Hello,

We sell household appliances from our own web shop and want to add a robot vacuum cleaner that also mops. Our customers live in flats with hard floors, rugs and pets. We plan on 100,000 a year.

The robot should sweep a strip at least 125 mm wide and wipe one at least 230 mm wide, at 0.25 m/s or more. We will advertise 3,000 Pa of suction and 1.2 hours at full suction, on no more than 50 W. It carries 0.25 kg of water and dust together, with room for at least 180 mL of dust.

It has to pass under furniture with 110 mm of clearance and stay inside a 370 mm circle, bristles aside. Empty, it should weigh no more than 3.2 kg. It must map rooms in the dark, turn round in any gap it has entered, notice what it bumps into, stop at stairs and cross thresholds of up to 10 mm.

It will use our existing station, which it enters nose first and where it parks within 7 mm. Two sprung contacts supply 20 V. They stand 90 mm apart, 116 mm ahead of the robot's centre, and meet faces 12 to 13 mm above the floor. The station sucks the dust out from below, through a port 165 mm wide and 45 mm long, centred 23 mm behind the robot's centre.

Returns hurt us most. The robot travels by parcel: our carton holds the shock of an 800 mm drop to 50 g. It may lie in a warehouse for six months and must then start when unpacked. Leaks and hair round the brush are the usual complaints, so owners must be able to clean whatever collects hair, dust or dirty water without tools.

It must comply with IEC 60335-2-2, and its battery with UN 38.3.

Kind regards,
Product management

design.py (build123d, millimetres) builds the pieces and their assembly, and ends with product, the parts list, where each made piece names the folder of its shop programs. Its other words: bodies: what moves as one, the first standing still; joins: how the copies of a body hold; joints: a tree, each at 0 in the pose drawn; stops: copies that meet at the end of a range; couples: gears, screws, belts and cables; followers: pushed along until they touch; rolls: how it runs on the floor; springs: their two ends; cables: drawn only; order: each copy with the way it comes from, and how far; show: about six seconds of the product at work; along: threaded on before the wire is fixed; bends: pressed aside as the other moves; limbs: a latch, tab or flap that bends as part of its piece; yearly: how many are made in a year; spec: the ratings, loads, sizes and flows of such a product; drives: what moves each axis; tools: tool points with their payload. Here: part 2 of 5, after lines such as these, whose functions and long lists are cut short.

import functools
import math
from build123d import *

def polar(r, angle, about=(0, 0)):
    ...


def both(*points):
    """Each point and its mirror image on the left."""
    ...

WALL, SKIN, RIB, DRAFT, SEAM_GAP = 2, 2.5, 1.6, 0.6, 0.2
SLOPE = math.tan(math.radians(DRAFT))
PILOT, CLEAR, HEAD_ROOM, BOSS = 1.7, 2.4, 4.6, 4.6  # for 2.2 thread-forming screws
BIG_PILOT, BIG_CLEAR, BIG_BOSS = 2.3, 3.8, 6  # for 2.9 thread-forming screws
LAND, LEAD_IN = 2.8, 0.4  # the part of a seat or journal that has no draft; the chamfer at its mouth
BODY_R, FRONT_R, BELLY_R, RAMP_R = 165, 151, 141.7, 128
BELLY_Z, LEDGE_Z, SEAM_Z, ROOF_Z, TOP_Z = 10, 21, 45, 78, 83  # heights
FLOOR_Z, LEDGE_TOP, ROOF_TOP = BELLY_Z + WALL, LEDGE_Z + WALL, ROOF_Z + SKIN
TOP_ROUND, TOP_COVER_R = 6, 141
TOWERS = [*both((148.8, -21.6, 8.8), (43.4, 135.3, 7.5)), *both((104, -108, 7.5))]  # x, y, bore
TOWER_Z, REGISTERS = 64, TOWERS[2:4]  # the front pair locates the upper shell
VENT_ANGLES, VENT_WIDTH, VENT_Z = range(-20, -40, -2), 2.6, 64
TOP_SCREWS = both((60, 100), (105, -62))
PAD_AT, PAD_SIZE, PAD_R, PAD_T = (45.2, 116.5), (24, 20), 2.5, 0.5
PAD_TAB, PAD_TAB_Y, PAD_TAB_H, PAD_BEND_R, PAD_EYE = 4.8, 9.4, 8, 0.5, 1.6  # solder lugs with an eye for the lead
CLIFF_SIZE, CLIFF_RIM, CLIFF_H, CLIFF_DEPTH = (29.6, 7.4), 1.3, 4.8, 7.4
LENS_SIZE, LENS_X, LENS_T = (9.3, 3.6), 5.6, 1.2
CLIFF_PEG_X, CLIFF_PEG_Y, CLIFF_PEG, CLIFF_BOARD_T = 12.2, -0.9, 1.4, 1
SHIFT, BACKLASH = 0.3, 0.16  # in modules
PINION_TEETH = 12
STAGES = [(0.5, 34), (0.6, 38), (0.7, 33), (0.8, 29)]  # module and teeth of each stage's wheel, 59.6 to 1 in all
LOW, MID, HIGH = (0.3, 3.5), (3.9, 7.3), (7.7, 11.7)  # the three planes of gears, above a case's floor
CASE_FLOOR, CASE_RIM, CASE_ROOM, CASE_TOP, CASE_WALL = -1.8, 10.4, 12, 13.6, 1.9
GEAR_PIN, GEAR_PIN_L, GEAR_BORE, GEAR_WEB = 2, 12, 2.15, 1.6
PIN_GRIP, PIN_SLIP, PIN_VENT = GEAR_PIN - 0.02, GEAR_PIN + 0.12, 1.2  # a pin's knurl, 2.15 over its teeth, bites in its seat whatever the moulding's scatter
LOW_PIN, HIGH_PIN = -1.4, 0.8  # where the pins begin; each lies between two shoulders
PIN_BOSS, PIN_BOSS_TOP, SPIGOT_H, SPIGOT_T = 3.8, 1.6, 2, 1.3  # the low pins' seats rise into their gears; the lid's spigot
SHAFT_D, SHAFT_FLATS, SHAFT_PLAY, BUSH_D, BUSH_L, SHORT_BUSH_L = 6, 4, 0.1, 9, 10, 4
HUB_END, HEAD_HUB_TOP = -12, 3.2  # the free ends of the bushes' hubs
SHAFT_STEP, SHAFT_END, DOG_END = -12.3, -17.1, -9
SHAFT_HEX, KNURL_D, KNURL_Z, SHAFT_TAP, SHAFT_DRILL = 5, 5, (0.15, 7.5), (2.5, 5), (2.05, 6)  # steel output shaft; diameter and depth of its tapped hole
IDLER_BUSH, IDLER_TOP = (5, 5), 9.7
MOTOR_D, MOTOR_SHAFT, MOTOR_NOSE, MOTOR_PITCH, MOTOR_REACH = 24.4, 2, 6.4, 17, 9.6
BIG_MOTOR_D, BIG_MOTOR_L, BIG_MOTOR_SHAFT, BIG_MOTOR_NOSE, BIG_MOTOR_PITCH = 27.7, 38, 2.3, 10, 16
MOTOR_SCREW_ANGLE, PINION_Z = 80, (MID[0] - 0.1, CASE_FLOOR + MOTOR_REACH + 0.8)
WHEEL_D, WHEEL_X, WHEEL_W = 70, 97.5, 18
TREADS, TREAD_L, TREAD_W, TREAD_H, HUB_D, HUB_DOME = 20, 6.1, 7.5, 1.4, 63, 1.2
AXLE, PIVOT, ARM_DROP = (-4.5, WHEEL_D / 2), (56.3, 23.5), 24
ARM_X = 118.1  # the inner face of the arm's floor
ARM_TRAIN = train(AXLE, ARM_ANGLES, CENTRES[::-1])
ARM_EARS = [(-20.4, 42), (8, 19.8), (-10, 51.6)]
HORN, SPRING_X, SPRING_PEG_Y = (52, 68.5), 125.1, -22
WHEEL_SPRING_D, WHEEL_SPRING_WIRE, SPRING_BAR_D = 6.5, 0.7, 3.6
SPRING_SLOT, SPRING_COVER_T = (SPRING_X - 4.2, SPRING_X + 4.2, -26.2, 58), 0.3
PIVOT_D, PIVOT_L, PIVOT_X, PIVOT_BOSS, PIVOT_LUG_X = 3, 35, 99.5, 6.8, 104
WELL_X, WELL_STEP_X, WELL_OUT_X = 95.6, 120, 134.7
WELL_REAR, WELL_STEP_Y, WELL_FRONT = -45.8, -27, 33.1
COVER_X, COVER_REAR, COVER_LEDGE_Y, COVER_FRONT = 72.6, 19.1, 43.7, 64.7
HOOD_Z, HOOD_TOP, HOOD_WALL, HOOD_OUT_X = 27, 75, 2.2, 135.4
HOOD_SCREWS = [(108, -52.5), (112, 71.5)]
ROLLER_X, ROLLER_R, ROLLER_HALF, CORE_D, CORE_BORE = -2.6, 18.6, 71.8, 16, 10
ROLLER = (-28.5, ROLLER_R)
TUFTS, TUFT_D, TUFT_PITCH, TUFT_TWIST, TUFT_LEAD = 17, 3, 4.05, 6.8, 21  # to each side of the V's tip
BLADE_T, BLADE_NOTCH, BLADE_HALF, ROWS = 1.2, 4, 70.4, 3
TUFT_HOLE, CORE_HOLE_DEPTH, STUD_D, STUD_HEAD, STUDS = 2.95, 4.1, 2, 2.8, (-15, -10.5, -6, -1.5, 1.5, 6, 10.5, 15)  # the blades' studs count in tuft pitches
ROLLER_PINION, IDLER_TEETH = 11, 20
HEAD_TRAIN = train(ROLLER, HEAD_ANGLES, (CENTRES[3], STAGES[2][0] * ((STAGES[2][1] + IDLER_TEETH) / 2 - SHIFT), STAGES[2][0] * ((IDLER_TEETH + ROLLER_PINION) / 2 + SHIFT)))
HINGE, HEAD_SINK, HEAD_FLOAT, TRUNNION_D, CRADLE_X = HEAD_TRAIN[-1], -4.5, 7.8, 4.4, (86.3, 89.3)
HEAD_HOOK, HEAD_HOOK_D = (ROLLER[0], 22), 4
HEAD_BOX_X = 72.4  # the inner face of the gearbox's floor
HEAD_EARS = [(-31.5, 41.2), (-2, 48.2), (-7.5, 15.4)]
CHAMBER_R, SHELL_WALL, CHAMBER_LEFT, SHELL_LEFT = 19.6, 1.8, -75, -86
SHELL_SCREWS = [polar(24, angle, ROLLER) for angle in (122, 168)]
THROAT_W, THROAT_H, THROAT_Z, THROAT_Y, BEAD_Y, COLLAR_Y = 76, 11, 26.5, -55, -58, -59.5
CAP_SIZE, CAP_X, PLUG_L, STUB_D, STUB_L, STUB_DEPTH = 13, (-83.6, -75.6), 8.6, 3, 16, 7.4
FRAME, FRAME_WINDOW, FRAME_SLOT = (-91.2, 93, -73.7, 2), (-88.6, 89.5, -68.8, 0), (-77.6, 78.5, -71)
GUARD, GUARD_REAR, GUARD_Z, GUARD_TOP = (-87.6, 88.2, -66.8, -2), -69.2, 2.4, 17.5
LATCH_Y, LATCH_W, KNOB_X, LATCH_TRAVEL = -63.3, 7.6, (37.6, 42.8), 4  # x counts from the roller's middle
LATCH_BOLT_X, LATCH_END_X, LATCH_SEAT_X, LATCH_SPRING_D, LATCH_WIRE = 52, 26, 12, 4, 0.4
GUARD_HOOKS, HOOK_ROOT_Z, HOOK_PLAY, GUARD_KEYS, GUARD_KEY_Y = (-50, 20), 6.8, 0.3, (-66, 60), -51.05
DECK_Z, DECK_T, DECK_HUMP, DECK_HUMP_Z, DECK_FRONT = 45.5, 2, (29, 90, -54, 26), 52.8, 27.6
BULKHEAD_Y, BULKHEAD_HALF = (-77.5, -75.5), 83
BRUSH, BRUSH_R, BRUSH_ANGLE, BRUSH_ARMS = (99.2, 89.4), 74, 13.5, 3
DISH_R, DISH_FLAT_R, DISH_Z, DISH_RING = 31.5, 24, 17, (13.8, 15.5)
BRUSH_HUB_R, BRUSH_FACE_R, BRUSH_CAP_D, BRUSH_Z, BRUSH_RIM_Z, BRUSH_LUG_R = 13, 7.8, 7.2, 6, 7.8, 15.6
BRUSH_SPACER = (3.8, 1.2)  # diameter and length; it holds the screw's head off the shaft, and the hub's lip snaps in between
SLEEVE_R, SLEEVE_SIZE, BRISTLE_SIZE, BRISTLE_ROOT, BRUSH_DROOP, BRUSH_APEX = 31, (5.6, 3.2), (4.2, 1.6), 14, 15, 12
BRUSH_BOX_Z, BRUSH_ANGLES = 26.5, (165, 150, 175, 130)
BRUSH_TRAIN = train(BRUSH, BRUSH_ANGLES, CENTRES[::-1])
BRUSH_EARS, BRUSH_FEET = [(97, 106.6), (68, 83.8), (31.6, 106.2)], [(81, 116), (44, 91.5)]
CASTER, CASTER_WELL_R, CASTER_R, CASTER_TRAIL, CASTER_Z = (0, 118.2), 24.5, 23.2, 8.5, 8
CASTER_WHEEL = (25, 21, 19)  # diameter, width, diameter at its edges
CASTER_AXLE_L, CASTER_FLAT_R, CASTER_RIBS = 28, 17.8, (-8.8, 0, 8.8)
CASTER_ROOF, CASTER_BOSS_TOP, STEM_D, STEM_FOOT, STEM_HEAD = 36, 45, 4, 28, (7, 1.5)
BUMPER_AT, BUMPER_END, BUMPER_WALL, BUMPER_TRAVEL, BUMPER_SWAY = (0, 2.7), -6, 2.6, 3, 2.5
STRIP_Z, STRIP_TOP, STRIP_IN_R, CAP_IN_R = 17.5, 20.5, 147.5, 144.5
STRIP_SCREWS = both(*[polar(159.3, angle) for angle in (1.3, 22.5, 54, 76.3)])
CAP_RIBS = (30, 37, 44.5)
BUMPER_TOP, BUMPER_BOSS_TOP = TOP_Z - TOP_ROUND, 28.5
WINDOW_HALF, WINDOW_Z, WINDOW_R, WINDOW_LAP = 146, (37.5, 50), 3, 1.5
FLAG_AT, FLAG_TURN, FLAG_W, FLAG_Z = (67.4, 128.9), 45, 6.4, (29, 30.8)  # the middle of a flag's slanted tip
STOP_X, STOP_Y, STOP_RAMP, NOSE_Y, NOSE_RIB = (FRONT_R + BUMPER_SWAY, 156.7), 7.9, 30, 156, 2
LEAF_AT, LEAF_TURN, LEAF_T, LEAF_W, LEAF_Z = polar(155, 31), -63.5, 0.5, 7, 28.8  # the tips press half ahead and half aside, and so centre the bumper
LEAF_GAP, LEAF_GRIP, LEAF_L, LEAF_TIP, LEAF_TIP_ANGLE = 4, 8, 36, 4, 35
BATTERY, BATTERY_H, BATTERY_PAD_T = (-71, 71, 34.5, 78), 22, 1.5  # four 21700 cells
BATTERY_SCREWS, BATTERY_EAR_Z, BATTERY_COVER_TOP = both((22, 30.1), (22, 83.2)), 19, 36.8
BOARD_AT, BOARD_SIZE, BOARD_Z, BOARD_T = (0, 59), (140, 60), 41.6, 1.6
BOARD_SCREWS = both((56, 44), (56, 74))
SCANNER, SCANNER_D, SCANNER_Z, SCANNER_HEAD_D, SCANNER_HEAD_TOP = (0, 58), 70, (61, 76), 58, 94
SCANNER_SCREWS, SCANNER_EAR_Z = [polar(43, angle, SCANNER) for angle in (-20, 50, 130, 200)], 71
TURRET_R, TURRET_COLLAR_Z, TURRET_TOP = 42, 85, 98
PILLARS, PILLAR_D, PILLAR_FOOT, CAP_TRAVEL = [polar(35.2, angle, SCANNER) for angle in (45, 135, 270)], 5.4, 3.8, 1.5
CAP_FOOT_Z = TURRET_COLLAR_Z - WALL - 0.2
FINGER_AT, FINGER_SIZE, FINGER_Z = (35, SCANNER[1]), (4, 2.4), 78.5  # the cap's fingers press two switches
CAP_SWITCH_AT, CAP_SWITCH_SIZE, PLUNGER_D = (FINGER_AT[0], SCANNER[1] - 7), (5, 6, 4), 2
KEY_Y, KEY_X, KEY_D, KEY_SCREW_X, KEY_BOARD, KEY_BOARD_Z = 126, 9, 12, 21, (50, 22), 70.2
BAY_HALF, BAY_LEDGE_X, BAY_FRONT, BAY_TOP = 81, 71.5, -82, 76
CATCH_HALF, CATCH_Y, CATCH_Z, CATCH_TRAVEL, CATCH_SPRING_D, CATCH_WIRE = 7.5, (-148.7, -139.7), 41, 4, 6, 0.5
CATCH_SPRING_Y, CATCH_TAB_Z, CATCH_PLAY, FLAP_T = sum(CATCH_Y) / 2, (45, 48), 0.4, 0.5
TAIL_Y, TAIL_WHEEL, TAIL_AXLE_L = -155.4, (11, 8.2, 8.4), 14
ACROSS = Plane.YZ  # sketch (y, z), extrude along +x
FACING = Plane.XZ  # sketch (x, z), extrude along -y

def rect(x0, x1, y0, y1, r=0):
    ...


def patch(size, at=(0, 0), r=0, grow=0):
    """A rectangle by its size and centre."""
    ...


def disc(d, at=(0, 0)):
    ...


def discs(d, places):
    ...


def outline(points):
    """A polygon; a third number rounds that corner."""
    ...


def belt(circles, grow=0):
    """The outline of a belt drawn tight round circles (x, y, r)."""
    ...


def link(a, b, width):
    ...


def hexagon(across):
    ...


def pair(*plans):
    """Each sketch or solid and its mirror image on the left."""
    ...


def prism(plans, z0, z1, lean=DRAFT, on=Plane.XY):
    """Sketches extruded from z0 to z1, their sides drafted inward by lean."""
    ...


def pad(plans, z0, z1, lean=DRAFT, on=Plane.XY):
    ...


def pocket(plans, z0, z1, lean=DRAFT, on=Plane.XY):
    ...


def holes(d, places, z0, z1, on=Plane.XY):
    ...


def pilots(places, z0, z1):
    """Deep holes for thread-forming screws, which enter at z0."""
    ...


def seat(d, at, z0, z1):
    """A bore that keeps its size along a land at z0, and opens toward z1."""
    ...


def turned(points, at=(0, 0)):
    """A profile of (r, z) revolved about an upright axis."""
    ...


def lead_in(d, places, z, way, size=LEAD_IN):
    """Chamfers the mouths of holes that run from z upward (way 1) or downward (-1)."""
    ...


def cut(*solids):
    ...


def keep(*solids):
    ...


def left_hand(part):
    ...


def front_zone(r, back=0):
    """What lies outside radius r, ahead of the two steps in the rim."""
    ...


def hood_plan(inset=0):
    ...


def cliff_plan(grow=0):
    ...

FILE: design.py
def make_upper_shell():
    r = BODY_R - (SEAM_Z - LEDGE_Z) * SLOPE
    top_r, front = r - (TOP_Z - SEAM_Z) * SLOPE, FRONT_R - (SEAM_Z - LEDGE_Z) * SLOPE
    with BuildPart() as room:
        add(turned([(0, SEAM_Z - 1), (r - SKIN, SEAM_Z - 1), (top_r - SKIN, ROOF_TOP, TOP_ROUND - SKIN), (TOP_COVER_R + 2.4, ROOF_TOP), (TOP_COVER_R + 2.2, ROOF_Z), (0, ROOF_Z)]))
        pocket(front_zone(front - SKIN, SKIN + 0.2), SEAM_Z - 2, TOP_Z, -DRAFT)
        pocket(front_zone(TOP_COVER_R, SKIN + 0.2), ROOF_Z, TOP_Z, 0)
        pocket(pair(rect(BAY_HALF + 0.7, BAY_HALF + 2.3, -180, BULKHEAD_Y[0] - 0.5)), SEAM_Z - 2, TOP_Z, -DRAFT)
        pad(disc(2 * TURRET_R - 2 * WALL, SCANNER), ROOF_Z - 1, TURRET_COLLAR_Z - WALL)
    with BuildPart() as p:
        add(turned([(0, SEAM_Z), (r, SEAM_Z), (top_r, TOP_Z, TOP_ROUND), (TOP_COVER_R + 0.4, TOP_Z), (TOP_COVER_R + 0.3, ROOF_TOP), (0, ROOF_TOP)]))
        pocket(front_zone(front), SEAM_Z, TOP_Z + 1, -DRAFT)
        pocket(front_zone(TOP_COVER_R, 0.4), ROOF_TOP, TOP_Z + 1, 0)
        pad(disc(2 * TURRET_R, SCANNER), ROOF_TOP, TURRET_COLLAR_Z)
        cut(room.part)
        pocket(rect(-BAY_HALF - 0.6, BAY_HALF + 0.6, -180, -100), SEAM_Z - 1, BAY_TOP)
        pocket(pair(*[Rot(0, 0, angle) * rect(160, 170, -VENT_WIDTH / 2, VENT_WIDTH / 2) for angle in VENT_ANGLES]), SEAM_Z - 1, VENT_Z)
        keeper = CATCH_Y[0] + 2.65 - CATCH_PLAY
        pad([rect(-10, 10, keeper - 2.2, keeper), *pair(rect(2.3, 3.7, -top_r + 1.9, keeper - 1))], ROOF_TOP + 0.5, BAY_TOP)  # keeper of the tank's latch, and ribs on which the bolt rides up to it
        pad(pair(patch((4, RIB), (CAP_SWITCH_AT[0], CAP_SWITCH_AT[1] - (CAP_SWITCH_SIZE[1] + RIB) / 2))), TURRET_COLLAR_Z - 1, TURRET_COLLAR_Z - WALL - 2.5, 0)  # backs of the cap's switches
        pad(rect(-BAY_HALF, BAY_HALF, BULKHEAD_Y[1] + 0.1, BULKHEAD_Y[1] + 1.5), ROOF_Z + 0.5, ROOF_Z - 2.5, 0)
        for tower in TOWERS:
            pad(disc(BIG_BOSS + 0.2, tower), ROOF_TOP, TOWER_Z + WALL - (0.6 if tower in REGISTERS else 0))
        pad(discs(BOSS + 0.2, SCANNER_SCREWS), ROOF_Z + 0.5, SCANNER_EAR_Z)
        pad(discs(BOSS + 0.2, both((KEY_SCREW_X, KEY_Y))), ROOF_Z + 0.5, KEY_BOARD_Z + BOARD_T)
        pad(discs(BOSS + 4, TOP_SCREWS), ROOF_Z + 0.5, ROOF_Z - 5.5)
        pocket(discs(BOSS + 0.5, TOP_SCREWS), ROOF_TOP, ROOF_Z - 4)
        pocket(discs(BIG_PILOT + 0.1, TOWERS), TOWER_Z, ROOF_Z - 0.5)
        holes(PILOT, SCANNER_SCREWS + both((KEY_SCREW_X, KEY_Y)), SCANNER_EAR_Z, ROOF_Z + 1)
        holes(CLEAR, TOP_SCREWS, ROOF_Z - 6, ROOF_Z)
        pocket([link((x, y - 0.15), (x, y - CAP_TRAVEL + 0.15), PILLAR_FOOT + 0.3) for x, y in PILLARS], TURRET_COLLAR_Z - WALL, TURRET_COLLAR_Z, 0)
        pocket(pair(patch((FINGER_SIZE[0], FINGER_SIZE[1] + CAP_TRAVEL), (FINGER_AT[0], FINGER_AT[1] - CAP_TRAVEL / 2), grow=0.2)), TURRET_COLLAR_Z - WALL, TURRET_COLLAR_Z, 0)
        holes(SCANNER_HEAD_D + 3, [SCANNER], ROOF_Z, TURRET_COLLAR_Z)
        holes(KEY_D + 0.4, both((KEY_X, KEY_Y)), ROOF_Z, ROOF_TOP)
    return p.part


def make_top_cover():
    with BuildPart() as p:
        add(turned([(0, ROOF_TOP), (TOP_COVER_R, ROOF_TOP), (TOP_COVER_R, TOP_Z, 0.6), (0, TOP_Z)]))
        pad(discs(BOSS + 0.2, TOP_SCREWS), ROOF_TOP, ROOF_Z - 4)
        holes(PILOT, TOP_SCREWS, ROOF_Z - 4, ROOF_TOP)
        holes(2 * TURRET_R + 0.5, [SCANNER], ROOF_TOP, TOP_Z)
        holes(KEY_D + 0.6, both((KEY_X, KEY_Y)), ROOF_TOP, TOP_Z)
    return p.part


def make_scanner_cap():
    """It slides back in slots of the shell's collar when it meets low furniture."""
    skirt = TURRET_TOP - 5
    with BuildPart() as p:
        add(turned([(0, TURRET_TOP), (TURRET_R - 0.06, TURRET_TOP, 3), (TURRET_R, skirt), (TURRET_R - WALL, skirt), (TURRET_R - WALL - 0.2, TURRET_TOP - WALL, 1), (0, TURRET_TOP - WALL)], SCANNER))
        pad(discs(PILLAR_D, PILLARS), TURRET_TOP - 1.5, TURRET_COLLAR_Z)
        pad(discs(PILLAR_FOOT, PILLARS), TURRET_COLLAR_Z, CAP_FOOT_Z, 0)
        pad(pair(patch(FINGER_SIZE, FINGER_AT)), TURRET_TOP - 1.5, FINGER_Z)
        pilots(PILLARS, CAP_FOOT_Z, TURRET_TOP - WALL - 0.5)
    return p.part


def make_keypad():
    keys = both((KEY_X, KEY_Y))
    with BuildPart() as p:
        pad(patch((2 * KEY_SCREW_X + 9, KEY_D + 5), (0, KEY_Y), 4), ROOF_Z - 1, ROOF_Z, 0)
        pad(discs(KEY_D, keys), ROOF_Z, TOP_Z + 0.6)
        fillet(p.faces().group_by(Axis.Z)[-1].edges(), 0.8)
        holes(BOSS + 0.1, both((KEY_SCREW_X, KEY_Y)), ROOF_Z - 1, ROOF_Z)
    return p.part


def make_charging_pad():
    """Flat face on z = 0, a tab bent up at each long side."""
    half, outer = PAD_TAB_Y + PAD_T / 2, PAD_BEND_R + PAD_T
    with BuildPart() as p:
        pad(patch(PAD_SIZE, r=PAD_R), 0, PAD_T, 0)
        pocket([rect(-PAD_TAB / 2 - 0.6, PAD_TAB / 2 + 0.6, side * (half - outer), side * 12) for side in (1, -1)], 0, PAD_T, 0)  # bend reliefs
        section = outline([(-half, PAD_TAB_H), (-half, 0, outer), (half, 0, outer), (half, PAD_TAB_H), (half - PAD_T, PAD_TAB_H), (half - PAD_T, PAD_T, PAD_BEND_R), (PAD_T - half, PAD_T, PAD_BEND_R), (PAD_T - half, PAD_TAB_H)])
        pad(section, -PAD_TAB / 2, PAD_TAB / 2, 0, ACROSS)
        holes(PAD_EYE, [(0, PAD_TAB_H - PAD_TAB / 2)], -half, half, FACING)
    return p.part


def make_cliff_housing():
    with BuildPart() as p:
        pad(cliff_plan(), 0, CLIFF_H)
        pocket(pair(patch((LENS_SIZE[0] + 0.3, LENS_SIZE[1] + 1.2), (LENS_X, 0), 0.4)), CLIFF_H, LENS_T)
        pocket(pair(patch(LENS_SIZE, (LENS_X, 0))), 0, LENS_T, 0)
        pad(discs(CLIFF_PEG, both((CLIFF_PEG_X, CLIFF_PEG_Y))), CLIFF_H, CLIFF_DEPTH, 0)  # pegs through the board, which seat on the roof of the socket
    return p.part


def make_cliff_lens():
    with BuildPart() as p:
        pad(patch(LENS_SIZE, grow=-0.03), 0, LENS_T, 0)
        pad(patch((LENS_SIZE[0], LENS_SIZE[1] + 1), r=0.4, grow=-0.03), LENS_T, LENS_T + 1, 0)
    return p.part


def make_cliff_board():
    with BuildPart() as p:
        pad(patch(CLIFF_SIZE, r=2.9, grow=-0.5), 0, CLIFF_BOARD_T, 0)
        holes(CLIFF_PEG + 0.1, both((CLIFF_PEG_X, CLIFF_PEG_Y)), 0, CLIFF_BOARD_T)
    return p.part


def make_main_board():
    with BuildPart() as p:
        pad(patch(BOARD_SIZE, r=3), 0, BOARD_T, 0)
        holes(2.7, [(x - BOARD_AT[0], y - BOARD_AT[1]) for x, y in BOARD_SCREWS], 0, BOARD_T)
    return p.part


def make_key_board():
    with BuildPart() as p:
        pad(patch(KEY_BOARD, r=2), 0, BOARD_T, 0)
        holes(2.7, both((KEY_SCREW_X, 0)), 0, BOARD_T)
    return p.part


def make_battery_cover():
    x0, x1, y0, y1 = BATTERY
    with BuildPart() as p:
        pad(rect(x0 - 2.2, x1 + 2.2, y0 - 2.2, y1 + 2.2, 3), BATTERY_EAR_Z, BATTERY_COVER_TOP)
        pad([link(at, (at[0], BOARD_AT[1]), 6.4) & rect(x0, x1, DECK_FRONT + 0.2, 100) for at in BATTERY_SCREWS], BATTERY_EAR_Z, BATTERY_EAR_Z + WALL, 0)
        pad(discs(BOSS + 0.2, BOARD_SCREWS), BATTERY_COVER_TOP - 0.5, BOARD_Z)
        pad([rect(x - 0.7, x + 0.7, y, y + 8) for x in (-26, 26) for y in (y0 - 1, y1 - 7)], BATTERY_COVER_TOP - 0.5, BOARD_Z - 2.5)
        pocket(rect(x0 - 0.4, x1 + 0.4, y0 - 0.4, y1 + 0.4, 1.2), BATTERY_EAR_Z, BATTERY_COVER_TOP - 1.8)
        pocket(rect(-48, -38, y1, y1 + 3), BATTERY_EAR_Z, BATTERY_EAR_Z + 10)  # way out for the battery's lead
        holes(CLEAR, BATTERY_SCREWS, BATTERY_EAR_Z, BATTERY_EAR_Z + WALL)
        holes(PILOT, BOARD_SCREWS, BOARD_Z, BATTERY_COVER_TOP - 0.6)
    return p.part


def make_battery_pad():
    with BuildPart() as p:
        pad(patch((110, 26), r=3), 0, BATTERY_PAD_T, 0)
    return p.part


# ================================================================ bumper
def bumper_band(r0, r1):
    return (disc(2 * r1, BUMPER_AT) - disc(2 * r0, BUMPER_AT)) & rect(-200, 200, BUMPER_END, 200)


def bumper_wall():
    return prism(bumper_band(BODY_R - BUMPER_WALL, BODY_R), STRIP_TOP, BUMPER_TOP, 0.55)


def window(inset=0, lap=0):
    """The room of the window along y; its ends are drafted."""
    low, high = WINDOW_Z[0] + inset - lap, WINDOW_Z[1] - inset + lap
    half = lambda z: WINDOW_HALF - inset - 2 * SLOPE * (z - WINDOW_Z[0])
    corner = () if lap else (WINDOW_R - inset,)
    return prism(outline([(-half(low), low), (half(low), low), (half(high), high, *corner), (-half(high), high, *corner)]), -200, -50, 0, FACING)[0]


def make_bumper():
    inside = disc(2 * BODY_R - 2, BUMPER_AT)
    with BuildPart() as p:
        add(bumper_wall())
        pad(bumper_band(BODY_R - BUMPER_WALL + 0.4, BODY_R), STRIP_TOP, STRIP_Z + 0.3, 8)
        pad([(disc(BOSS + 0.2, at) + link(at, (1.04 * at[0], 1.04 * at[1]), 2.2)) & inside for at in STRIP_SCREWS], STRIP_TOP, BUMPER_BOSS_TOP)
        (x, y), half = FLAG_AT, FLAG_W / 2
        pad(pair(outline([(x - half, y + half), (x + half, y - half), (x + half, 170), (x - half, 170)]) & inside), *FLAG_Z, 0)  # level flags, whose slanted tips cut the beams on a knock from ahead or aside
        pad(pair(rect(x - 0.7, x + 0.7, y + 9, 170) & inside), FLAG_Z[1], FLAG_Z[1] + 3, 0)
        pad(rect(-NOSE_RIB / 2, NOSE_RIB / 2, NOSE_Y + BUMPER_TRAVEL, 170) & inside, STRIP_TOP, BUMPER_BOSS_TOP)  # rear stop
        holes(PILOT, STRIP_SCREWS, STRIP_TOP, BUMPER_BOSS_TOP - 1.2)
        cut(window())
    return p.part


def make_bumper_window():
    z0, z1 = WINDOW_Z
    inner = lambda z: BODY_R - BUMPER_WALL + (z - STRIP_TOP) * math.tan(math.radians(0.55))
    with BuildPart() as pane:
        add(bumper_wall())
        keep(window(0.1))
    with BuildPart() as p:
        low, high = z0 - WINDOW_LAP, z1 + WINDOW_LAP
        add(turned([(inner(low) - 1.2, low), (inner(low), low), (inner(high), high), (inner(high) - 1.2, high)], BUMPER_AT))
        keep(window(0.1, 2 * WINDOW_LAP))
        add(pane.part)
    return p.part


def make_bumper_cap():
    r = BODY_R - (BUMPER_TOP - STRIP_TOP) * math.tan(math.radians(0.55))
    lip = BODY_R - BUMPER_WALL + BODY_R - r - 0.1
    under = ROOF_TOP + 0.2
    with BuildPart() as p:
        add(turned([(CAP_IN_R, TOP_Z), (r - 0.1, TOP_Z, TOP_ROUND - 1), (r, BUMPER_TOP), (lip, BUMPER_TOP), (lip - 0.05, BUMPER_TOP - 2), (lip - 1.45, BUMPER_TOP - 2), (lip - 1.6, under, 3), (CAP_IN_R, under)], BUMPER_AT))
        keep(*prism(outline([(-170, BUMPER_END), (-159, BUMPER_END), (-142, 4), (142, 4), (159, BUMPER_END), (170, BUMPER_END), (170, 175), (-170, 175)]), BUMPER_TOP - 3, TOP_Z + 1))
        pad(pair(*[link(polar(FRONT_R + BUMPER_SWAY + 0.5, math.degrees(math.asin(y / 156))), polar(162.3, math.degrees(math.asin(y / 156))), 1.2) for y in CAP_RIBS]), under + 0.5, BUMPER_TOP + 0.5)
    return p.part


def make_bumper_strip():
    side = outline([(140, -12), (170, -12), (170, BUMPER_END - 0.2), (159, BUMPER_END - 0.2), (148.5, 0.3, 1), (148.5, 7.3, 1), (158.6, 11.5, 7), (153.2, 46, 9), (143.8, 50.4, 2), (137.4, 69.2, 4), (125, 66), (125, 0)])
    nose = outline([(-44, 138), (-34.5, 150.8, 9), (-22, 151.2, 3), (-17.5, 161, 6), (17.5, 161, 6), (24, 146.4, 3), (30, 140)])
    brush = outline([(76, 121), (84, 122.4, 4), (97, 123.6, 14), (123.8, 97, 22), (122.5, 83.5), (110, 80)])
    with BuildPart() as p:
        pad(bumper_band(100, BODY_R - BUMPER_WALL + 0.25) - disc(2 * STRIP_IN_R) - pair(side) - nose - brush, STRIP_Z, STRIP_TOP, 0)
        pad(pair(rect(*STOP_X, STOP_Y - 2.4, STOP_Y)), STRIP_TOP, LEDGE_Z + 2.5, 0)  # forward stops
        holes(HEAD_ROOM, STRIP_SCREWS, STRIP_Z, STRIP_TOP - 1.2)
        holes(CLEAR, STRIP_SCREWS, STRIP_Z, STRIP_TOP)
    return p.part


def make_bumper_spring():
    """A hairpin that clips on its post, and a long leg with a turned-back tip."""
    r = (LEAF_GAP + LEAF_T) / 2
    with BuildPart() as p:
        with BuildSketch():
            with BuildLine() as path:
                Line((-LEAF_GRIP + 2, -r), (0, -r))
                ThreePointArc((0, -r), (r, 0), (0, r))
                leg = Line((0, r), (-LEAF_L, r))
                knee = JernArc(leg @ 1, leg % 1, r, LEAF_TIP_ANGLE)
                Line(knee @ 1, knee @ 1 + (knee % 1) * LEAF_TIP)
            trace(path.line, LEAF_T)
        extrude(amount=LEAF_W, dir=(0, 0, 1))
    return p.part


# ================================================================ gears and gearboxes
def tip_r(module, teeth, shift):
    return module * (teeth / 2 + 1 + shift)

def gear_plan(module, teeth, shift):
    """Involute teeth of 20 degrees, the first along +x."""
    pitch, angle = module * teeth / 2, math.radians(20)
    base, tip, root = pitch * math.cos(angle), tip_r(module, teeth, shift), pitch - module * (1.25 - shift)
    involute = lambda a: math.tan(a) - a
    start = (math.pi / 2 + 2 * shift * math.tan(angle) - BACKLASH / 2) / teeth + involute(angle)
    half = lambda r: math.degrees(start - involute(math.acos(min(base / r, 1))))
    low = max(base, root)
    flank = (low, low + 0.45 * (tip - low), tip)
    step = 360 / teeth
    ends = polar(low, half(low)), polar(low, step - half(low))
    with BuildLine() as tooth:
        ThreePointArc(*[polar(r, -half(r)) for r in flank])
        Line(polar(tip, -half(tip)), polar(tip, half(tip)))
        ThreePointArc(*[polar(r, half(r)) for r in flank[::-1]])
        if low - root > 0.3 * module:
            Polyline(ends[0], polar(root, half(low)), polar(root, step - half(low)), ends[1])
        else:
            ThreePointArc(ends[0], polar(root - 0.05 * module, step / 2), ends[1])
    return Face(Wire([edge.rotate(Axis.Z, k * step) for k in range(teeth) for edge in tooth.edges()]))


def wheel_r(stage):
    return tip_r(*STAGES[stage], -SHIFT)


def cluster(stage, wheel, pinion):
    """A wheel of one stage with the pinion of the next; the wheel is cored to a web on its free side."""
    module, teeth = STAGES[stage]
    free, joined = (wheel[1], wheel[0]) if pinion[0] < wheel[0] else wheel
    way = math.copysign(1, free - joined)
    with BuildPart() as p:
        pad(gear_plan(module, teeth, -SHIFT), *wheel, 0)
        pad(gear_plan(STAGES[stage + 1][0], PINION_TEETH, SHIFT), joined, pinion[0] if way > 0 else pinion[1], 0)
        pocket(disc(2 * wheel_r(stage) - 4.5 * module - 2.6) - disc(PIN_BOSS + 2.9), free, joined + way * GEAR_WEB, 0)
        holes(GEAR_BORE, [(0, 0)], 0, CASE_ROOM)
        if LOW in (wheel, pinion):
            holes(PIN_BOSS + 0.3, [(0, 0)], 0, PIN_BOSS_TOP + 0.2)
        lead_in(GEAR_BORE, [(0, 0)], PIN_BOSS_TOP + 0.2 if LOW in (wheel, pinion) else MID[0], 1, 0.3)
    return p.part


def make_first_gear():
    return cluster(0, MID, LOW)


def make_second_gear():
    return cluster(1, LOW, MID)


def make_third_gear():
    return cluster(2, MID, HIGH)


def pinion(module, teeth, shaft):
    """It is pressed on until the shaft's end meets the floor of its bore."""
    with BuildPart() as p:
        pad(gear_plan(module, teeth, SHIFT), *PINION_Z, 0)
        holes(shaft - 0.06, [(0, 0)], 0, CASE_FLOOR + MOTOR_REACH)
        lead_in(shaft - 0.06, [(0, 0)], PINION_Z[0], 1, 0.3)
    return p.part


def make_motor_pinion():
    return pinion(STAGES[0][0], PINION_TEETH, MOTOR_SHAFT)


def make_roller_pinion():
    return pinion(STAGES[2][0], ROLLER_PINION, BIG_MOTOR_SHAFT)


def make_idler_gear():
    """The fastest gear on a pin: it runs on a sintered bush."""
    d, length = IDLER_BUSH
    with BuildPart() as p:
        pad(gear_plan(STAGES[2][0], IDLER_TEETH, 0), *MID, 0)
        pad(disc(d + 3.4), MID[1], IDLER_TOP, 0)
        seat(d - 0.08, (0, 0), MID[0] + length, MID[0])
        holes(GEAR_PIN + 0.6, [(0, 0)], 0, CASE_ROOM)
        lead_in(d, [(0, 0)], MID[0], 1, 0.3)
    return p.part


def flats(play=0):
    return disc(SHAFT_D - SHAFT_PLAY - 0.25 + play) & patch((10, SHAFT_FLATS + play))


def last_gear(shoulder, core):
    """The last wheel of a train with its hub, in the current part; its bore runs on the lid's stub."""
    pad(gear_plan(*STAGES[3], -SHIFT), *HIGH, 0)
    pad(disc(SHAFT_D + 1.8), HIGH[0], shoulder)
    pocket(disc(2 * wheel_r(3) - 6.4) - disc(SHAFT_D + 1), HIGH[1], HIGH[0] + GEAR_WEB, 0)
    pocket(disc(3.1), HIGH[1], core)
    lead_in(3.1, [(0, 0)], HIGH[1], -1, 0.3)


def make_output_gear():
    with BuildPart() as p:
        last_gear(KNURL_Z[0], KNURL_Z[1] + 1.3)
        holes(KNURL_D - 0.08, [(0, 0)], 0, KNURL_Z[1] + 0.2)
        lead_in(KNURL_D - 0.08, [(0, 0)], KNURL_Z[0], 1, 0.3)
    return p.part


def shaft_profile():
    """Radius and height, from the hexagon's end to the knurled one."""
    journal, corner, knurl = (SHAFT_D - SHAFT_PLAY) / 2, SHAFT_HEX / math.sqrt(3) + 0.01, KNURL_D / 2
    return [(0, SHAFT_END), (SHAFT_HEX / 2 - 0.2, SHAFT_END), (corner, SHAFT_END + 0.5), (corner, SHAFT_STEP), (journal, SHAFT_STEP + 0.2), (journal, KNURL_Z[0]),
            (knurl, KNURL_Z[0]), (knurl, KNURL_Z[1] - 0.6), (knurl - 0.3, KNURL_Z[1]), (0, KNURL_Z[1])]


def make_output_shaft():
    """Knurled in its gear, with a hexagon and a tapped hole for the wheel or the side brush."""
    with BuildPart() as p:
        add(turned(shaft_profile()))
        pocket(disc(10) - hexagon(SHAFT_HEX), SHAFT_END, SHAFT_STEP, 0)
        for d, depth in (SHAFT_TAP, SHAFT_DRILL):
            holes(d, [(0, 0)], SHAFT_END, SHAFT_END + depth)
    return p.part


def make_roller_gear():
    """In one with its short shaft, which ends in two flats."""
    shoulder, step = HEAD_HUB_TOP + 0.15, CASE_FLOOR - 0.4
    with BuildPart() as p:
        pad(disc(SHAFT_D - SHAFT_PLAY), shoulder, shoulder - LAND, 0)
        pad(disc(SHAFT_D - SHAFT_PLAY), shoulder - LAND, step)
        pad(flats(), step, DOG_END)
        last_gear(shoulder, -1)
        pilots([(0, 0)], DOG_END, DOG_END + 6.5)
    return p.part


def meshed(centres, pairs, first=0):
    """The turn of each gear from the output back, so that a tooth stands in a gap at each mesh; pairs are (driven, driving) teeth."""
    turns = [first]
    for a, b, (driven, driving) in zip(centres, centres[1:], pairs):
        line = math.degrees(math.atan2(b[1] - a[1], b[0] - a[0]))
        turns.append(line + 180 - (0.5 - (line - turns[-1]) * driven / 360) * 360 / driving)
    return turns


def train_circles(centres):
    """The room that the four-stage train needs; at the motor, that of its screws."""
    return [(*at, r) for at, r in zip(centres, (*[wheel_r(stage) + 0.75 for stage in (3, 2, 1, 0)], MOTOR_PITCH / 2 + 3))]


def motor_screws(at, pitch, angle=MOTOR_SCREW_ANGLE):
    return [polar(pitch / 2, angle + turn, at) for turn in (0, 180)]


def ear_plans(ears, circles, width):
    """Ears, each tied to the nearest wall."""
    roots = [min(circles, key=lambda c: math.dist(c[:2], ear) - c[2]) for ear in ears]
    return [link(ear, root, width) for ear, root in zip(ears, roots)]


def gear_case(room, circles, ears, floor):
    """Floor, wall and screw bosses of a gearbox, in the current part; floor lists what else lies at the floor's level."""
    pad([room(CASE_WALL), *ear_plans(ears, circles, BOSS + 0.4)], CASE_FLOOR, CASE_RIM, 1)
    pad(floor, CASE_FLOOR, 0, 1)
    pocket(room(0), 0, CASE_RIM, -1)
    pilots(ears, CASE_RIM, 0)


def gear_lid(room, circles, ears, more=()):
    pad(room(CASE_WALL - 0.15), CASE_RIM, CASE_TOP, 4)
    pad([*ear_plans(ears, circles, BOSS + 0.2), *more], CASE_RIM, CASE_RIM + 1.4, 0)
    pocket(room(0.1), CASE_RIM, CASE_ROOM, 0)
    pocket(discs(HEAD_ROOM - 0.2, ears), CASE_TOP, CASE_RIM + 1.4, 0)
    holes(CLEAR, ears, CASE_RIM, CASE_TOP)
    (u, v, r), after, motor = circles[0], circles[1], circles[-1]  # a tapered spigot enters the case, except beside the last gear and the motor's screws
    beside = Pos(u, v) * Rot(0, 0, math.degrees(math.atan2(after[1] - v, after[0] - u))) * rect(-30, r - 2, -30, 30)
    clear = prism([room(0.1 - SPIGOT_T), beside, *discs(14, motor_screws(motor, MOTOR_PITCH))], CASE_RIM - SPIGOT_H, CASE_ROOM, 0)
    spigot = prism(room(0.1), CASE_RIM, CASE_RIM - SPIGOT_H, 10)[0].fuse(*prism(room(0.1), CASE_RIM, CASE_ROOM, 0)).cut(*clear)
    add([solid for solid in spigot.solids() if solid.volume > 15])


def bush_seat(at, top, length, end):
    """The bush goes in from the gears' side and stops on a shoulder."""
    seat(BUSH_D - 0.06, at, top - length, top)
    holes(SHAFT_D + 0.8, [at], end, top)
    lead_in(BUSH_D, [at], top, -1)


def pin_keepers(places, start, mouth):
    """In a lid: the upper ends of pins that begin at start."""
    holes(PIN_SLIP, places, MID[1], start + GEAR_PIN_L + 0.15)
    lead_in(PIN_SLIP, places, mouth, 1, 0.3 if mouth == CASE_ROOM else 0.7)


def pin_seats(places, start, mouth):
    holes(PIN_GRIP, places, start, mouth)
    lead_in(PIN_GRIP, places, mouth, -1, 0.3)


def gear_stub(at, third):
    """In a lid: the stub on which the last gear runs, and rings that clear its gate mark and the third gear's."""
    pocket([disc(SHAFT_D + 1.4, at), disc(8.4, third) - disc(4.4, third)], CASE_ROOM, CASE_ROOM + 0.4, 0)
    pad(disc(2.9, at), CASE_ROOM + 0.4, CASE_ROOM - 2.4, 0)
    pad(disc(2.9, at), CASE_ROOM - 2.4, CASE_ROOM - 2.9, 45)


def train_seats(centres):
    """In a case: the bush's hub and the seats of three pins."""
    output, third, second, first, motor = centres
    pad(disc(BUSH_D + 4, output), CASE_FLOOR, HUB_END)
    pad(disc(5.2, third), 0, MID[0] - 0.2)
    pad(discs(5.2, [first, second]), 0, LOW[0] - 0.15, 0)
    bush_seat(output, 0, BUSH_L, HUB_END)
    pad(discs(PIN_BOSS, [first, second]), 0, PIN_BOSS_TOP, 0)
    pin_seats([first, second], LOW_PIN, PIN_BOSS_TOP)
    holes(PIN_VENT, [first, second], CASE_FLOOR, 0)
    pin_seats([third], HIGH_PIN, MID[0] - 0.2)


def train_keepers(centres):
    """In a lid: the other ends of the three pins and of the output gear."""
    output, third, second, first, motor = centres
    pad(discs(5.2, [first, second]), CASE_ROOM, MID[1] + 0.2)
    gear_stub(output, third)
    pin_keepers([first, second], LOW_PIN, MID[1] + 0.2)
    pin_keepers([third], HIGH_PIN, CASE_ROOM)
    holes(PIN_VENT, [third], CASE_ROOM, CASE_TOP)


def motor_seat(at, nose, pitch, z0, z1):
    holes(nose + 0.1, [at], z0, z1)
    holes(2.7, motor_screws(at, pitch), z0, z1)


# ================================================================ wheel modules
def arm_room(grow):
    return belt(train_circles(ARM_TRAIN), grow)


def make_right_arm_case():
    """Sketched in (y, z), built along +x."""
    circles, motor = train_circles(ARM_TRAIN), ARM_TRAIN[-1]
    with BuildPart() as p:
        gear_case(arm_room, circles, ARM_EARS, [belt([(*HORN, 2.7), (*ARM_TRAIN[3], 8), (*motor, 9)]), belt([(*PIVOT, PIVOT_BOSS / 2), (*motor, 9)]), patch((4.4, 2.8), (HORN[0], HORN[1] + 1.4))])
        pad(disc(BOSS, HORN), 0, CASE_RIM)  # the spring's hook goes round this post
        pad(link(HORN, polar(11.2, 50, ARM_TRAIN[3]), RIB), 0, 3.5)
        pad([disc(PIVOT_BOSS, PIVOT), link(PIVOT, polar(13.2, -58, motor), WALL)], 0, CASE_RIM)
        pad(disc(PIVOT_BOSS, PIVOT), CASE_FLOOR, PIVOT_LUG_X - ARM_X)
        for end in (PIVOT_LUG_X - ARM_X, CASE_RIM):
            seat(PIVOT_D + 0.15, PIVOT, CASE_FLOOR, end)
        lead_in(PIVOT_D + 0.4, [PIVOT], PIVOT_LUG_X - ARM_X, 1)
        pilots([HORN], CASE_RIM, 0)
        train_seats(ARM_TRAIN)
        motor_seat(motor, MOTOR_NOSE, MOTOR_PITCH, CASE_FLOOR, 0)
    return p.part


def make_right_arm_lid():
    with BuildPart() as p:
        gear_lid(arm_room, train_circles(ARM_TRAIN), [*ARM_EARS, HORN])
        train_keepers(ARM_TRAIN)
    return p.part


def make_left_arm_case():
    return left_hand(make_right_arm_case())


def make_left_arm_lid():
    return left_hand(make_right_arm_lid())


def hub_face():
    """The crowned inboard face, from the axis out."""
    z = WHEEL_X - ARM_X
    return [(0, z - HUB_DOME), (14, z - HUB_DOME, 200), (HUB_D / 2 - 1.5, z), (HUB_D / 2 - 0.2, z)]


def make_wheel_hub():
    """Along z, in the arm's frame: the inboard face is lowest."""
    z0, z1, r = WHEEL_X - ARM_X, WHEEL_X + WHEEL_W - ARM_X, HUB_D / 2
    floor = SHAFT_END - 1.4
    with BuildPart() as p:
        add(turned([*hub_face(), (r, z1), (r - WALL, z1), (r - WALL - 0.2, z0 + WALL), (12, z0 + WALL - HUB_DOME), (5, z0 + WALL - HUB_DOME), (4.9, SHAFT_STEP), (0, SHAFT_STEP)]))
        pad([link(polar(4.6, a), polar(r - 1.5, a), 1.2) for a in range(30, 360, 60)], z0 + 0.5, SHAFT_STEP - 1)
        pocket(hexagon(SHAFT_HEX + 0.08), SHAFT_STEP, SHAFT_END, 0.3)
        lead_in(SHAFT_HEX + 0.08, [(0, 0)], SHAFT_STEP, -1, 0.6)
        holes(HEAD_ROOM + 1, [(0, 0)], z0 - HUB_DOME, floor)
        holes(SHAFT_TAP[0] + 0.2, [(0, 0)], floor, SHAFT_END)
    return p.part


def make_tyre():
    z0, z1, r = WHEEL_X - ARM_X, WHEEL_X + WHEEL_W - ARM_X, WHEEL_D / 2
    block = disc(WHEEL_D) & rect(r - TREAD_H - 0.5, r + 1, -TREAD_L / 2, TREAD_L / 2)
    row = [Rot(0, 0, 360 * k / TREADS) * block for k in range(TREADS)]  # both rows stand in line, so that a sill's edge hooks into the gaps
    with BuildPart() as p:
        add(turned([(HUB_D / 2 - 0.2, z0), (r - TREAD_H, z0), (r - TREAD_H, z1), (HUB_D / 2, z1)]))
        pad(row, z1 - TREAD_W, z1, 0)
        pad(row, z0 + 0.3, z0 + 0.3 + TREAD_W, 0)
    return p.part


def hook_window():
    """The slot in the housing's roof, through which the spring is laid in and hooked at both ends."""
    return prism(rect(*SPRING_SLOT), HOOD_TOP, HORN[1])[0]


def make_right_wheel_housing():
    under, stop = HOOD_TOP - HOOD_WALL, ARM_EARS[2][1] + BOSS / 2 + 0.15
    motor_y, motor_z = ARM_TRAIN[-1]
    with BuildPart() as p:
        pad(hood_plan(-0.5), HOOD_Z, HOOD_TOP)
        pad([link(at, (at[0], 0), 6.4) for at in HOOD_SCREWS], HOOD_Z, HOOD_Z + WALL, 0)
        pocket(hood_plan(HOOD_WALL - 0.5), HOOD_Z, under)
        pocket(rect(WELL_X - 4, WELL_X + 1, COVER_REAR + 3.5, motor_y + 14), HOOD_Z, motor_z + 14)  # the motor looks out here
        pad(rect(WELL_STEP_X - 0.6, WELL_STEP_X + 1.3, WELL_STEP_Y - 1, ARM_EARS[2][0] + 3), under + 0.5, stop)  # the arm's upper stop
        pad(rect(SPRING_SLOT[1] - 0.4, SPRING_SLOT[1] + 1.5, WELL_STEP_Y - 1, SPRING_PEG_Y + 4), under + 0.5, HORN[1] - 3)
        cut(hook_window())
        pad(disc(SPRING_BAR_D, (SPRING_PEG_Y, HORN[1])), SPRING_SLOT[0] - 0.5, SPRING_SLOT[1] + 0.5, 0, ACROSS)  # the spring's rear hook goes over this bar
        holes(CLEAR, HOOD_SCREWS, HOOD_Z, HOOD_Z + WALL)
    return p.part


def make_left_wheel_housing():
    return left_hand(make_right_wheel_housing())


def make_spring_cover():
    """Self-adhesive film that keeps dust from coming up through the spring's slot."""
    x0, x1, y0, y1 = SPRING_SLOT
    with BuildPart() as p:
        pad(patch((x1 - x0, y1 - y0), r=2, grow=2.6), 0, SPRING_COVER_T, 0)
    return p.part


def coil(d, wire, length):
    with BuildPart() as p:
        pad(disc(d) - disc(d - 2 * wire), 0, length, 0)
    return p.part


WHEEL_SPRING_Y = (SPRING_PEG_Y + SPRING_BAR_D / 2, HORN[0] - BOSS / 2)


def make_wheel_spring():
    return coil(WHEEL_SPRING_D, WHEEL_SPRING_WIRE, WHEEL_SPRING_Y[1] - WHEEL_SPRING_Y[0])


# ================================================================ side brush
def brush_room(grow):
    circles = train_circles(BRUSH_TRAIN)
    return belt(circles[:3], grow) + belt(circles[2:], grow)


def make_brush_gearbox():
    circles = train_circles(BRUSH_TRAIN)
    with BuildPart() as p:
        gear_case(brush_room, circles, BRUSH_EARS, ear_plans(BRUSH_FEET, circles, 6.4))
        train_seats(BRUSH_TRAIN)
        holes(CLEAR, BRUSH_FEET, CASE_FLOOR, 0)
    return p.part


def make_brush_gearbox_lid():
    with BuildPart() as p:
        gear_lid(brush_room, train_circles(BRUSH_TRAIN), BRUSH_EARS)
        train_keepers(BRUSH_TRAIN)
        motor_seat(BRUSH_TRAIN[-1], MOTOR_NOSE, MOTOR_PITCH, CASE_ROOM, CASE_TOP)
    return p.part


def brush_arm(k):
    """x runs out and down along an arm."""
    return Rot(0, 0, BRUSH_ANGLE + 360 * k / BRUSH_ARMS) * Pos(0, 0, BRUSH_APEX) * Rot(0, BRUSH_DROOP, 0)


def straight_tuft():
    """As it is moulded in, its tip reaches 8 below the floor."""
    return prism(patch(BRISTLE_SIZE), BRISTLE_ROOT, BRUSH_R + 1.5, 0, ACROSS)[0]


def make_bristle_tuft():
    """As it lies, bent by the floor."""
    (w, t), knee, droop = BRISTLE_SIZE, SLEEVE_R + 1, math.radians(BRUSH_DROOP)
    bend_r = (BRUSH_APEX - knee * math.sin(droop) - t / 2 - 0.01) / (1 - math.cos(droop))
    with BuildPart() as p:
        with BuildSketch(FACING):
            with BuildLine() as path:
                root = Line((BRISTLE_ROOT, 0), (knee, 0))
                bend = JernArc(root @ 1, root % 1, bend_r, BRUSH_DROOP)
                Line(bend @ 1, bend @ 1 + (bend % 1) * (BRUSH_R + 0.4 - knee * math.cos(droop) - bend_r * math.sin(droop)))
            trace(path.line, t)
        extrude(amount=w / 2, both=True)
    return p.part


def make_side_brush():
    """Hub and arms in a tough elastomer, so that the arms fold over a sill and the hub's lip snaps over the screw on its shaft."""
    step, end, top = BRUSH_BOX_Z + SHAFT_STEP, BRUSH_BOX_Z + SHAFT_END, DISH_Z - 2
    w, h = SLEEVE_SIZE[0] / 2, SLEEVE_SIZE[1] / 2
    section = outline([(-w + 0.3, -h), (w - 0.3, -h), (w, 0), (w - 0.3, h), (-w + 0.3, h), (-w, 0)])
    lug = outline([(9, -3.6), (BRUSH_LUG_R, -3.6, 5), (BRUSH_LUG_R, 3, 1.2), (9, 3)])
    with BuildPart() as p:
        add(turned([(0, BRUSH_Z), (BRUSH_FACE_R, BRUSH_Z, 2), (BRUSH_HUB_R, BRUSH_RIM_Z), (BRUSH_HUB_R - 0.1, top), (0, top)]))
        pad([Rot(0, 0, BRUSH_ANGLE + 360 * (k + 0.5) / BRUSH_ARMS) * lug for k in range(BRUSH_ARMS)], BRUSH_RIM_Z, BRUSH_RIM_Z + 2.2, 0)
        add([brush_arm(k) * solid for k in range(BRUSH_ARMS) for solid in prism(section, 8, SLEEVE_R, 0, ACROSS)])
        cut(turned([(5, BRUSH_Z + 2.4), (BRUSH_FACE_R - 0.2, BRUSH_Z + 2.4), (BRUSH_HUB_R - RIB, BRUSH_RIM_Z + 2.2), (BRUSH_HUB_R - RIB + 0.05, top), (0, top), (0, step), (4.9, step)]))
        cut(*[brush_arm(k) * straight_tuft() for k in range(BRUSH_ARMS)])
        pocket(hexagon(SHAFT_HEX + 0.08), step, end, 0.3)
        lead_in(SHAFT_HEX + 0.08, [(0, 0)], step, -1, 0.6)
        holes(BRUSH_CAP_D, [(0, 0)], BRUSH_Z, end - BRUSH_SPACER[1])
        holes(BRUSH_SPACER[0] + 0.2, [(0, 0)], BRUSH_Z, end)
    return p.part


# ================================================================ caster
def barrel(d, width, edge):
    """A barrel wheel along z, cored from both faces."""
    h, r = width / 2, d / 2
    mouth = GEAR_BORE / 2 + h * SLOPE
    with BuildPart() as p:
        with BuildSketch(Plane.XZ):
            with BuildLine():
                ThreePointArc((edge / 2, -h), (r, 0), (edge / 2, h))
                Polyline((edge / 2, h), (mouth, h), (GEAR_BORE / 2, 0), (mouth, -h), (edge / 2, -h))
            make_face()
        revolve(axis=Axis.Z)
        if edge > 12:
            for side in (1, -1):
                pocket(disc(edge - 2.6) - disc(5.4), side * h, side * 1)
    return p.part


def make_caster_wheel():
    return barrel(*CASTER_WHEEL)


def make_tail_roller():
    return barrel(*TAIL_WHEEL)


def caster_dome(inset):
    front, lean = 2, math.tan(math.radians(20))
    z = CASTER_Z + inset
    with BuildPart() as p:
        add(turned([(0, z), (CASTER_FLAT_R - 0.4 * inset, z), (CASTER_FLAT_R + 19.5 - 0.4 * inset, z + 21), (0, z + 21)], (0, -CASTER_TRAIL + 1)))
        keep(*prism(disc(2 * CASTER_R - 2 * inset), STEM_FOOT + inset / 2, CASTER_Z))
        pocket(outline([(front, z - 1), (front, z), (30, z + (30 - front) * lean), (30, z - 1)]), -30, 30, 0, ACROSS)
    return p.part


def make_caster_body():
    axle_z, half, lean = CASTER_WHEEL[0] / 2, CASTER_WHEEL[1] / 2 + 0.3, math.tan(math.radians(20))
    window = lambda grow: rect(-half - grow, half + grow, -30, 20) & disc(43.2 + 2 * grow) & disc(43.2 + 2 * grow, (0, -15.6))
    slot = lambda grow: patch((CASTER_AXLE_L + 0.6, 3.6), (0, -CASTER_TRAIL), grow=grow)
    ramp = prism(outline([(2, 0), (2, CASTER_Z - 0.8), (30, CASTER_Z - 0.8 + 28 * lean), (30, 0)]), -30, 30, 0, ACROSS)
    with BuildPart() as room:
        add(caster_dome(1.7))
        cut(*prism(window(RIB + 0.2), CASTER_Z, STEM_FOOT + 1), *prism(slot(RIB), CASTER_Z, axle_z + 3))
    with BuildPart() as p:
        add(caster_dome(0))
        for x in CASTER_RIBS:
            end = math.sqrt((CASTER_R - 0.6) ** 2 - x * x)
            add(prism(rect(x - 0.8, x + 0.8, 5, end), STEM_FOOT - 4, CASTER_Z)[0] - ramp)
        cut(room.part)
        pad(disc(STEM_D + 4, (0, 0)), STEM_FOOT - 1, CASTER_ROOF)
        pocket(window(0), CASTER_Z - 1, STEM_FOOT - 1.8)
        pocket(slot(0), CASTER_Z, axle_z - 2.2, 0)
        pocket(disc(GEAR_PIN, (-CASTER_TRAIL, axle_z)) + patch((GEAR_PIN - 0.4, 3), (-CASTER_TRAIL, axle_z - 1.5)), -CASTER_AXLE_L / 2 - 0.3, CASTER_AXLE_L / 2 + 0.3, 0, ACROSS)
        holes(STEM_D - 0.06, [(0, 0)], STEM_FOOT, CASTER_ROOF)
    return p.part


def make_caster_stem():
    head = CASTER_BOSS_TOP + 0.3
    with BuildPart() as p:
        add(turned([(0, STEM_FOOT), (STEM_D / 2 - 0.3, STEM_FOOT), (STEM_D / 2, STEM_FOOT + 0.6), (STEM_D / 2, head), (STEM_HEAD[0] / 2, head), (STEM_HEAD[0] / 2, head + STEM_HEAD[1], 0.5), (0, head + STEM_HEAD[1])]))
    return p.part


# ================================================================ roller head
def head_circles():
    return [(*at, r) for at, r in zip(HEAD_TRAIN, (wheel_r(3) + 0.3, wheel_r(2) + 0.4, 9, BIG_MOTOR_PITCH / 2 + 3))]


def head_room(grow):
    circles = head_circles()
    return belt(circles[:2], grow * 0.85) + belt(circles[1:], grow * 0.85)


def make_head_gearbox():
    """Sketched in (y, z), built along +x; its floor closes the right end of the roller's chamber."""
    roller, third, idler, motor = HEAD_TRAIN
    end_wall = (disc(2 * (CHAMBER_R + SHELL_WALL), ROLLER) + discs(6, SHELL_SCREWS)) & rect(-60, 0, GUARD_TOP + 0.2, 60)
    with BuildPart() as p:
        gear_case(head_room, head_circles(), HEAD_EARS, [end_wall])
        pad(disc(BUSH_D + 3.2, roller), 0, HEAD_HUB_TOP)
        pad(discs(5.2, [third, idler]), 0, MID[0] - 0.2)
        bush_seat(roller, HEAD_HUB_TOP, SHORT_BUSH_L, CASE_FLOOR)
        pin_seats([third, idler], HIGH_PIN, MID[0] - 0.2)
        holes(CLEAR, SHELL_SCREWS, CASE_FLOOR, 0)
        motor_seat(motor, BIG_MOTOR_NOSE, BIG_MOTOR_PITCH, CASE_FLOOR, 0)
    return p.part


def make_head_gearbox_lid():
    roller, third, idler, motor = HEAD_TRAIN
    with BuildPart() as p:
        gear_lid(head_room, head_circles(), HEAD_EARS)
        pad(disc(5.2, idler), CASE_ROOM, IDLER_TOP + 0.2)
        gear_stub(roller, third)
        pad(disc(TRUNNION_D, motor), CASE_TOP, CRADLE_X[1] + 0.3 - HEAD_BOX_X, 0)
        pad(disc(HEAD_HOOK_D, HEAD_HOOK), CASE_TOP, FRAME_WINDOW[1] + 1.8 - HEAD_BOX_X, 0)  # hook that hangs on the frame when the robot is lifted
        pin_keepers([third], HIGH_PIN, CASE_ROOM)
        pin_keepers([idler], HIGH_PIN, IDLER_TOP + 0.2)
        holes(PIN_VENT, [third, idler], CASE_ROOM, CASE_TOP)
    return p.part


def arch(r, foot):
    """The chamber's section: a half round on straight legs."""
    y, z = ROLLER
    return (disc(2 * r, ROLLER) & rect(y - 30, y + 30, z, z + 30)) + rect(y - r, y + r, foot, z)


def throat(grow=0):
    return patch((THROAT_W, THROAT_H), (ROLLER_X, THROAT_Z), 3 + grow, grow)


def make_head_shell():
    right, flange = HEAD_BOX_X + CASE_FLOOR, GUARD_TOP + SHELL_WALL
    y, z = ROLLER
    wide, arm = THROAT_W / 2 + SHELL_WALL, (SHELL_LEFT, SHELL_LEFT + WALL)
    cap = lambda grow: rect(CAP_X[0] - 0.15 - grow, CHAMBER_LEFT, y - CAP_SIZE / 2 - 0.1 - grow, y + CAP_SIZE / 2 + 0.1 + grow)
    with BuildPart() as p:
        pad(arch(CHAMBER_R + SHELL_WALL, GUARD_TOP), CHAMBER_LEFT - SHELL_WALL - 0.2, right, 0, ACROSS)
        pocket(rect(-100, CHAMBER_LEFT - SHELL_WALL - 0.2, y - 30, y + 30), GUARD_TOP, 45, -DRAFT)
        pad(rect(SHELL_LEFT, right, GUARD[2] + 0.3, GUARD[3] - 0.2) - rect(ROLLER_X - wide - 3, ROLLER_X + wide + 3, -80, THROAT_Y), GUARD_TOP, flange, 0)
        pad(rect(ROLLER_X - wide, ROLLER_X + wide, THROAT_Y, y), GUARD_TOP, THROAT_Z + THROAT_H / 2 + SHELL_WALL + 0.3)
        pad(throat(1.3), -THROAT_Y - 1, -BEAD_Y, 0, FACING)  # collar, with a tapered bead behind which the bellows' cuff snaps
        pad(throat(2), -BEAD_Y, -BEAD_Y + 0.5, 0, FACING)
        pad(throat(2), -BEAD_Y + 0.5, -COLLAR_Y, 40, FACING)
        pad(cap(SHELL_WALL), GUARD_TOP, z + CAP_SIZE / 2 + SHELL_WALL)
        pad(rect(*arm, y - 6, HINGE[0] + 4.5), GUARD_TOP, HINGE[1] + 4.5)  # left arm, with trunnion and hook
        pad(disc(TRUNNION_D, HINGE), arm[0] + 1, -CRADLE_X[1] - 0.3, 0, ACROSS)
        pad(disc(HEAD_HOOK_D, HEAD_HOOK), arm[0] + 1, FRAME_WINDOW[0] - 1.8, 0, ACROSS)
        for u, v in SHELL_SCREWS:
            pad(rect(right - 7.4, right + 1, u - BOSS / 2 - 0.2, u + 6), GUARD_TOP, v + BOSS / 2)
        key = outline([(GUARD_KEY_Y - 2.2, GUARD_TOP), (GUARD_KEY_Y, GUARD_TOP), (GUARD_KEY_Y, GUARD_TOP - 1), (GUARD_KEY_Y - 1.3, GUARD_TOP - 2.7), (GUARD_KEY_Y - 2.2, GUARD_TOP - 2.7)])
        for x in GUARD_KEYS:  # keys behind the guard's inner wall push its hooks home in the last degrees of its swing
            pad(key, x - 4, x + 4, 0, ACROSS)
        pocket(rect(right, right + 2, -70, 0), GUARD_TOP, 45, 0)
        cut(prism(arch(CHAMBER_R, 0), -100, 100, 0, ACROSS)[0] & prism(rect(CHAMBER_LEFT, 100, -70, 0), GUARD_TOP, 45)[0], *prism(Pos(1, 0) * cap(0) + cap(0), GUARD_TOP, z + CAP_SIZE / 2))
        pocket(throat(), -COLLAR_Y, -y, 0.5, FACING)
        holes(PILOT, SHELL_SCREWS, right, right - 6, ACROSS)
        pocket([rect(ROLLER_X + side * (LATCH_BOLT_X - LATCH_TRAVEL - 2.4), ROLLER_X + side * (LATCH_BOLT_X + 0.2), -80, LATCH_Y + LATCH_W / 2 + 0.3) for side in (1, -1)], GUARD_TOP, flange, 0)
        pocket([rect(x - 4.3, x + 4.3, GUARD[3] - 4.6, GUARD[3] - 1.6) for x in GUARD_HOOKS], GUARD_TOP, flange, 0)
    return p.part


def roller_blank():
    """The core as moulded; along z, its middle at the origin."""
    r, end, bore = CORE_D / 2, ROLLER_HALF, CORE_BORE / 2
    half = [(r, end - 1.2), (r + 2, end - 1.1), (r + 2, end), (bore + LEAD_IN, end), (bore - LEAD_IN * SLOPE, end - LEAD_IN), (bore - end * SLOPE, 0.9), (0, 0.9)]
    return turned([*half, *[(x, -z) for x, z in half[::-1]]])


def on_vee(k, row=0):
    """A place on the roller, k tuft pitches from the tip of a V; x points outward. Tufts stand in the whole rows, blades half way between."""
    return Pos(0, 0, k * TUFT_PITCH) * Rot(0, 0, 360 * row / ROWS - abs(k) * TUFT_TWIST)


TUFT_PLACES = [on_vee(k, row) for row in range(ROWS) for k in range(-TUFTS, TUFTS + 1)]
CORE_HOLES = [*[(place, TUFT_HOLE) for place in TUFT_PLACES], *[(on_vee(k, row + 0.5), STUD_D) for row in range(ROWS) for k in STUDS]]


def make_roller_core():
    """Drilled for each tuft and for the blades' studs."""
    r, floor = CORE_D / 2 + 0.5, CORE_D / 2 - CORE_HOLE_DEPTH
    drill = {d: Rot(0, 90, 0) * turned([(0, r), (d / 2, r), (d / 2, floor), (0, floor - 0.3 * d)]) for d in (TUFT_HOLE, STUD_D)}
    with BuildPart() as p:
        add(roller_blank())
        cut(*[place * drill[d] for place, d in CORE_HOLES])
    return p.part


def roller_plug():
    pad(disc(CORE_BORE - 0.04), 0, -PLUG_L)
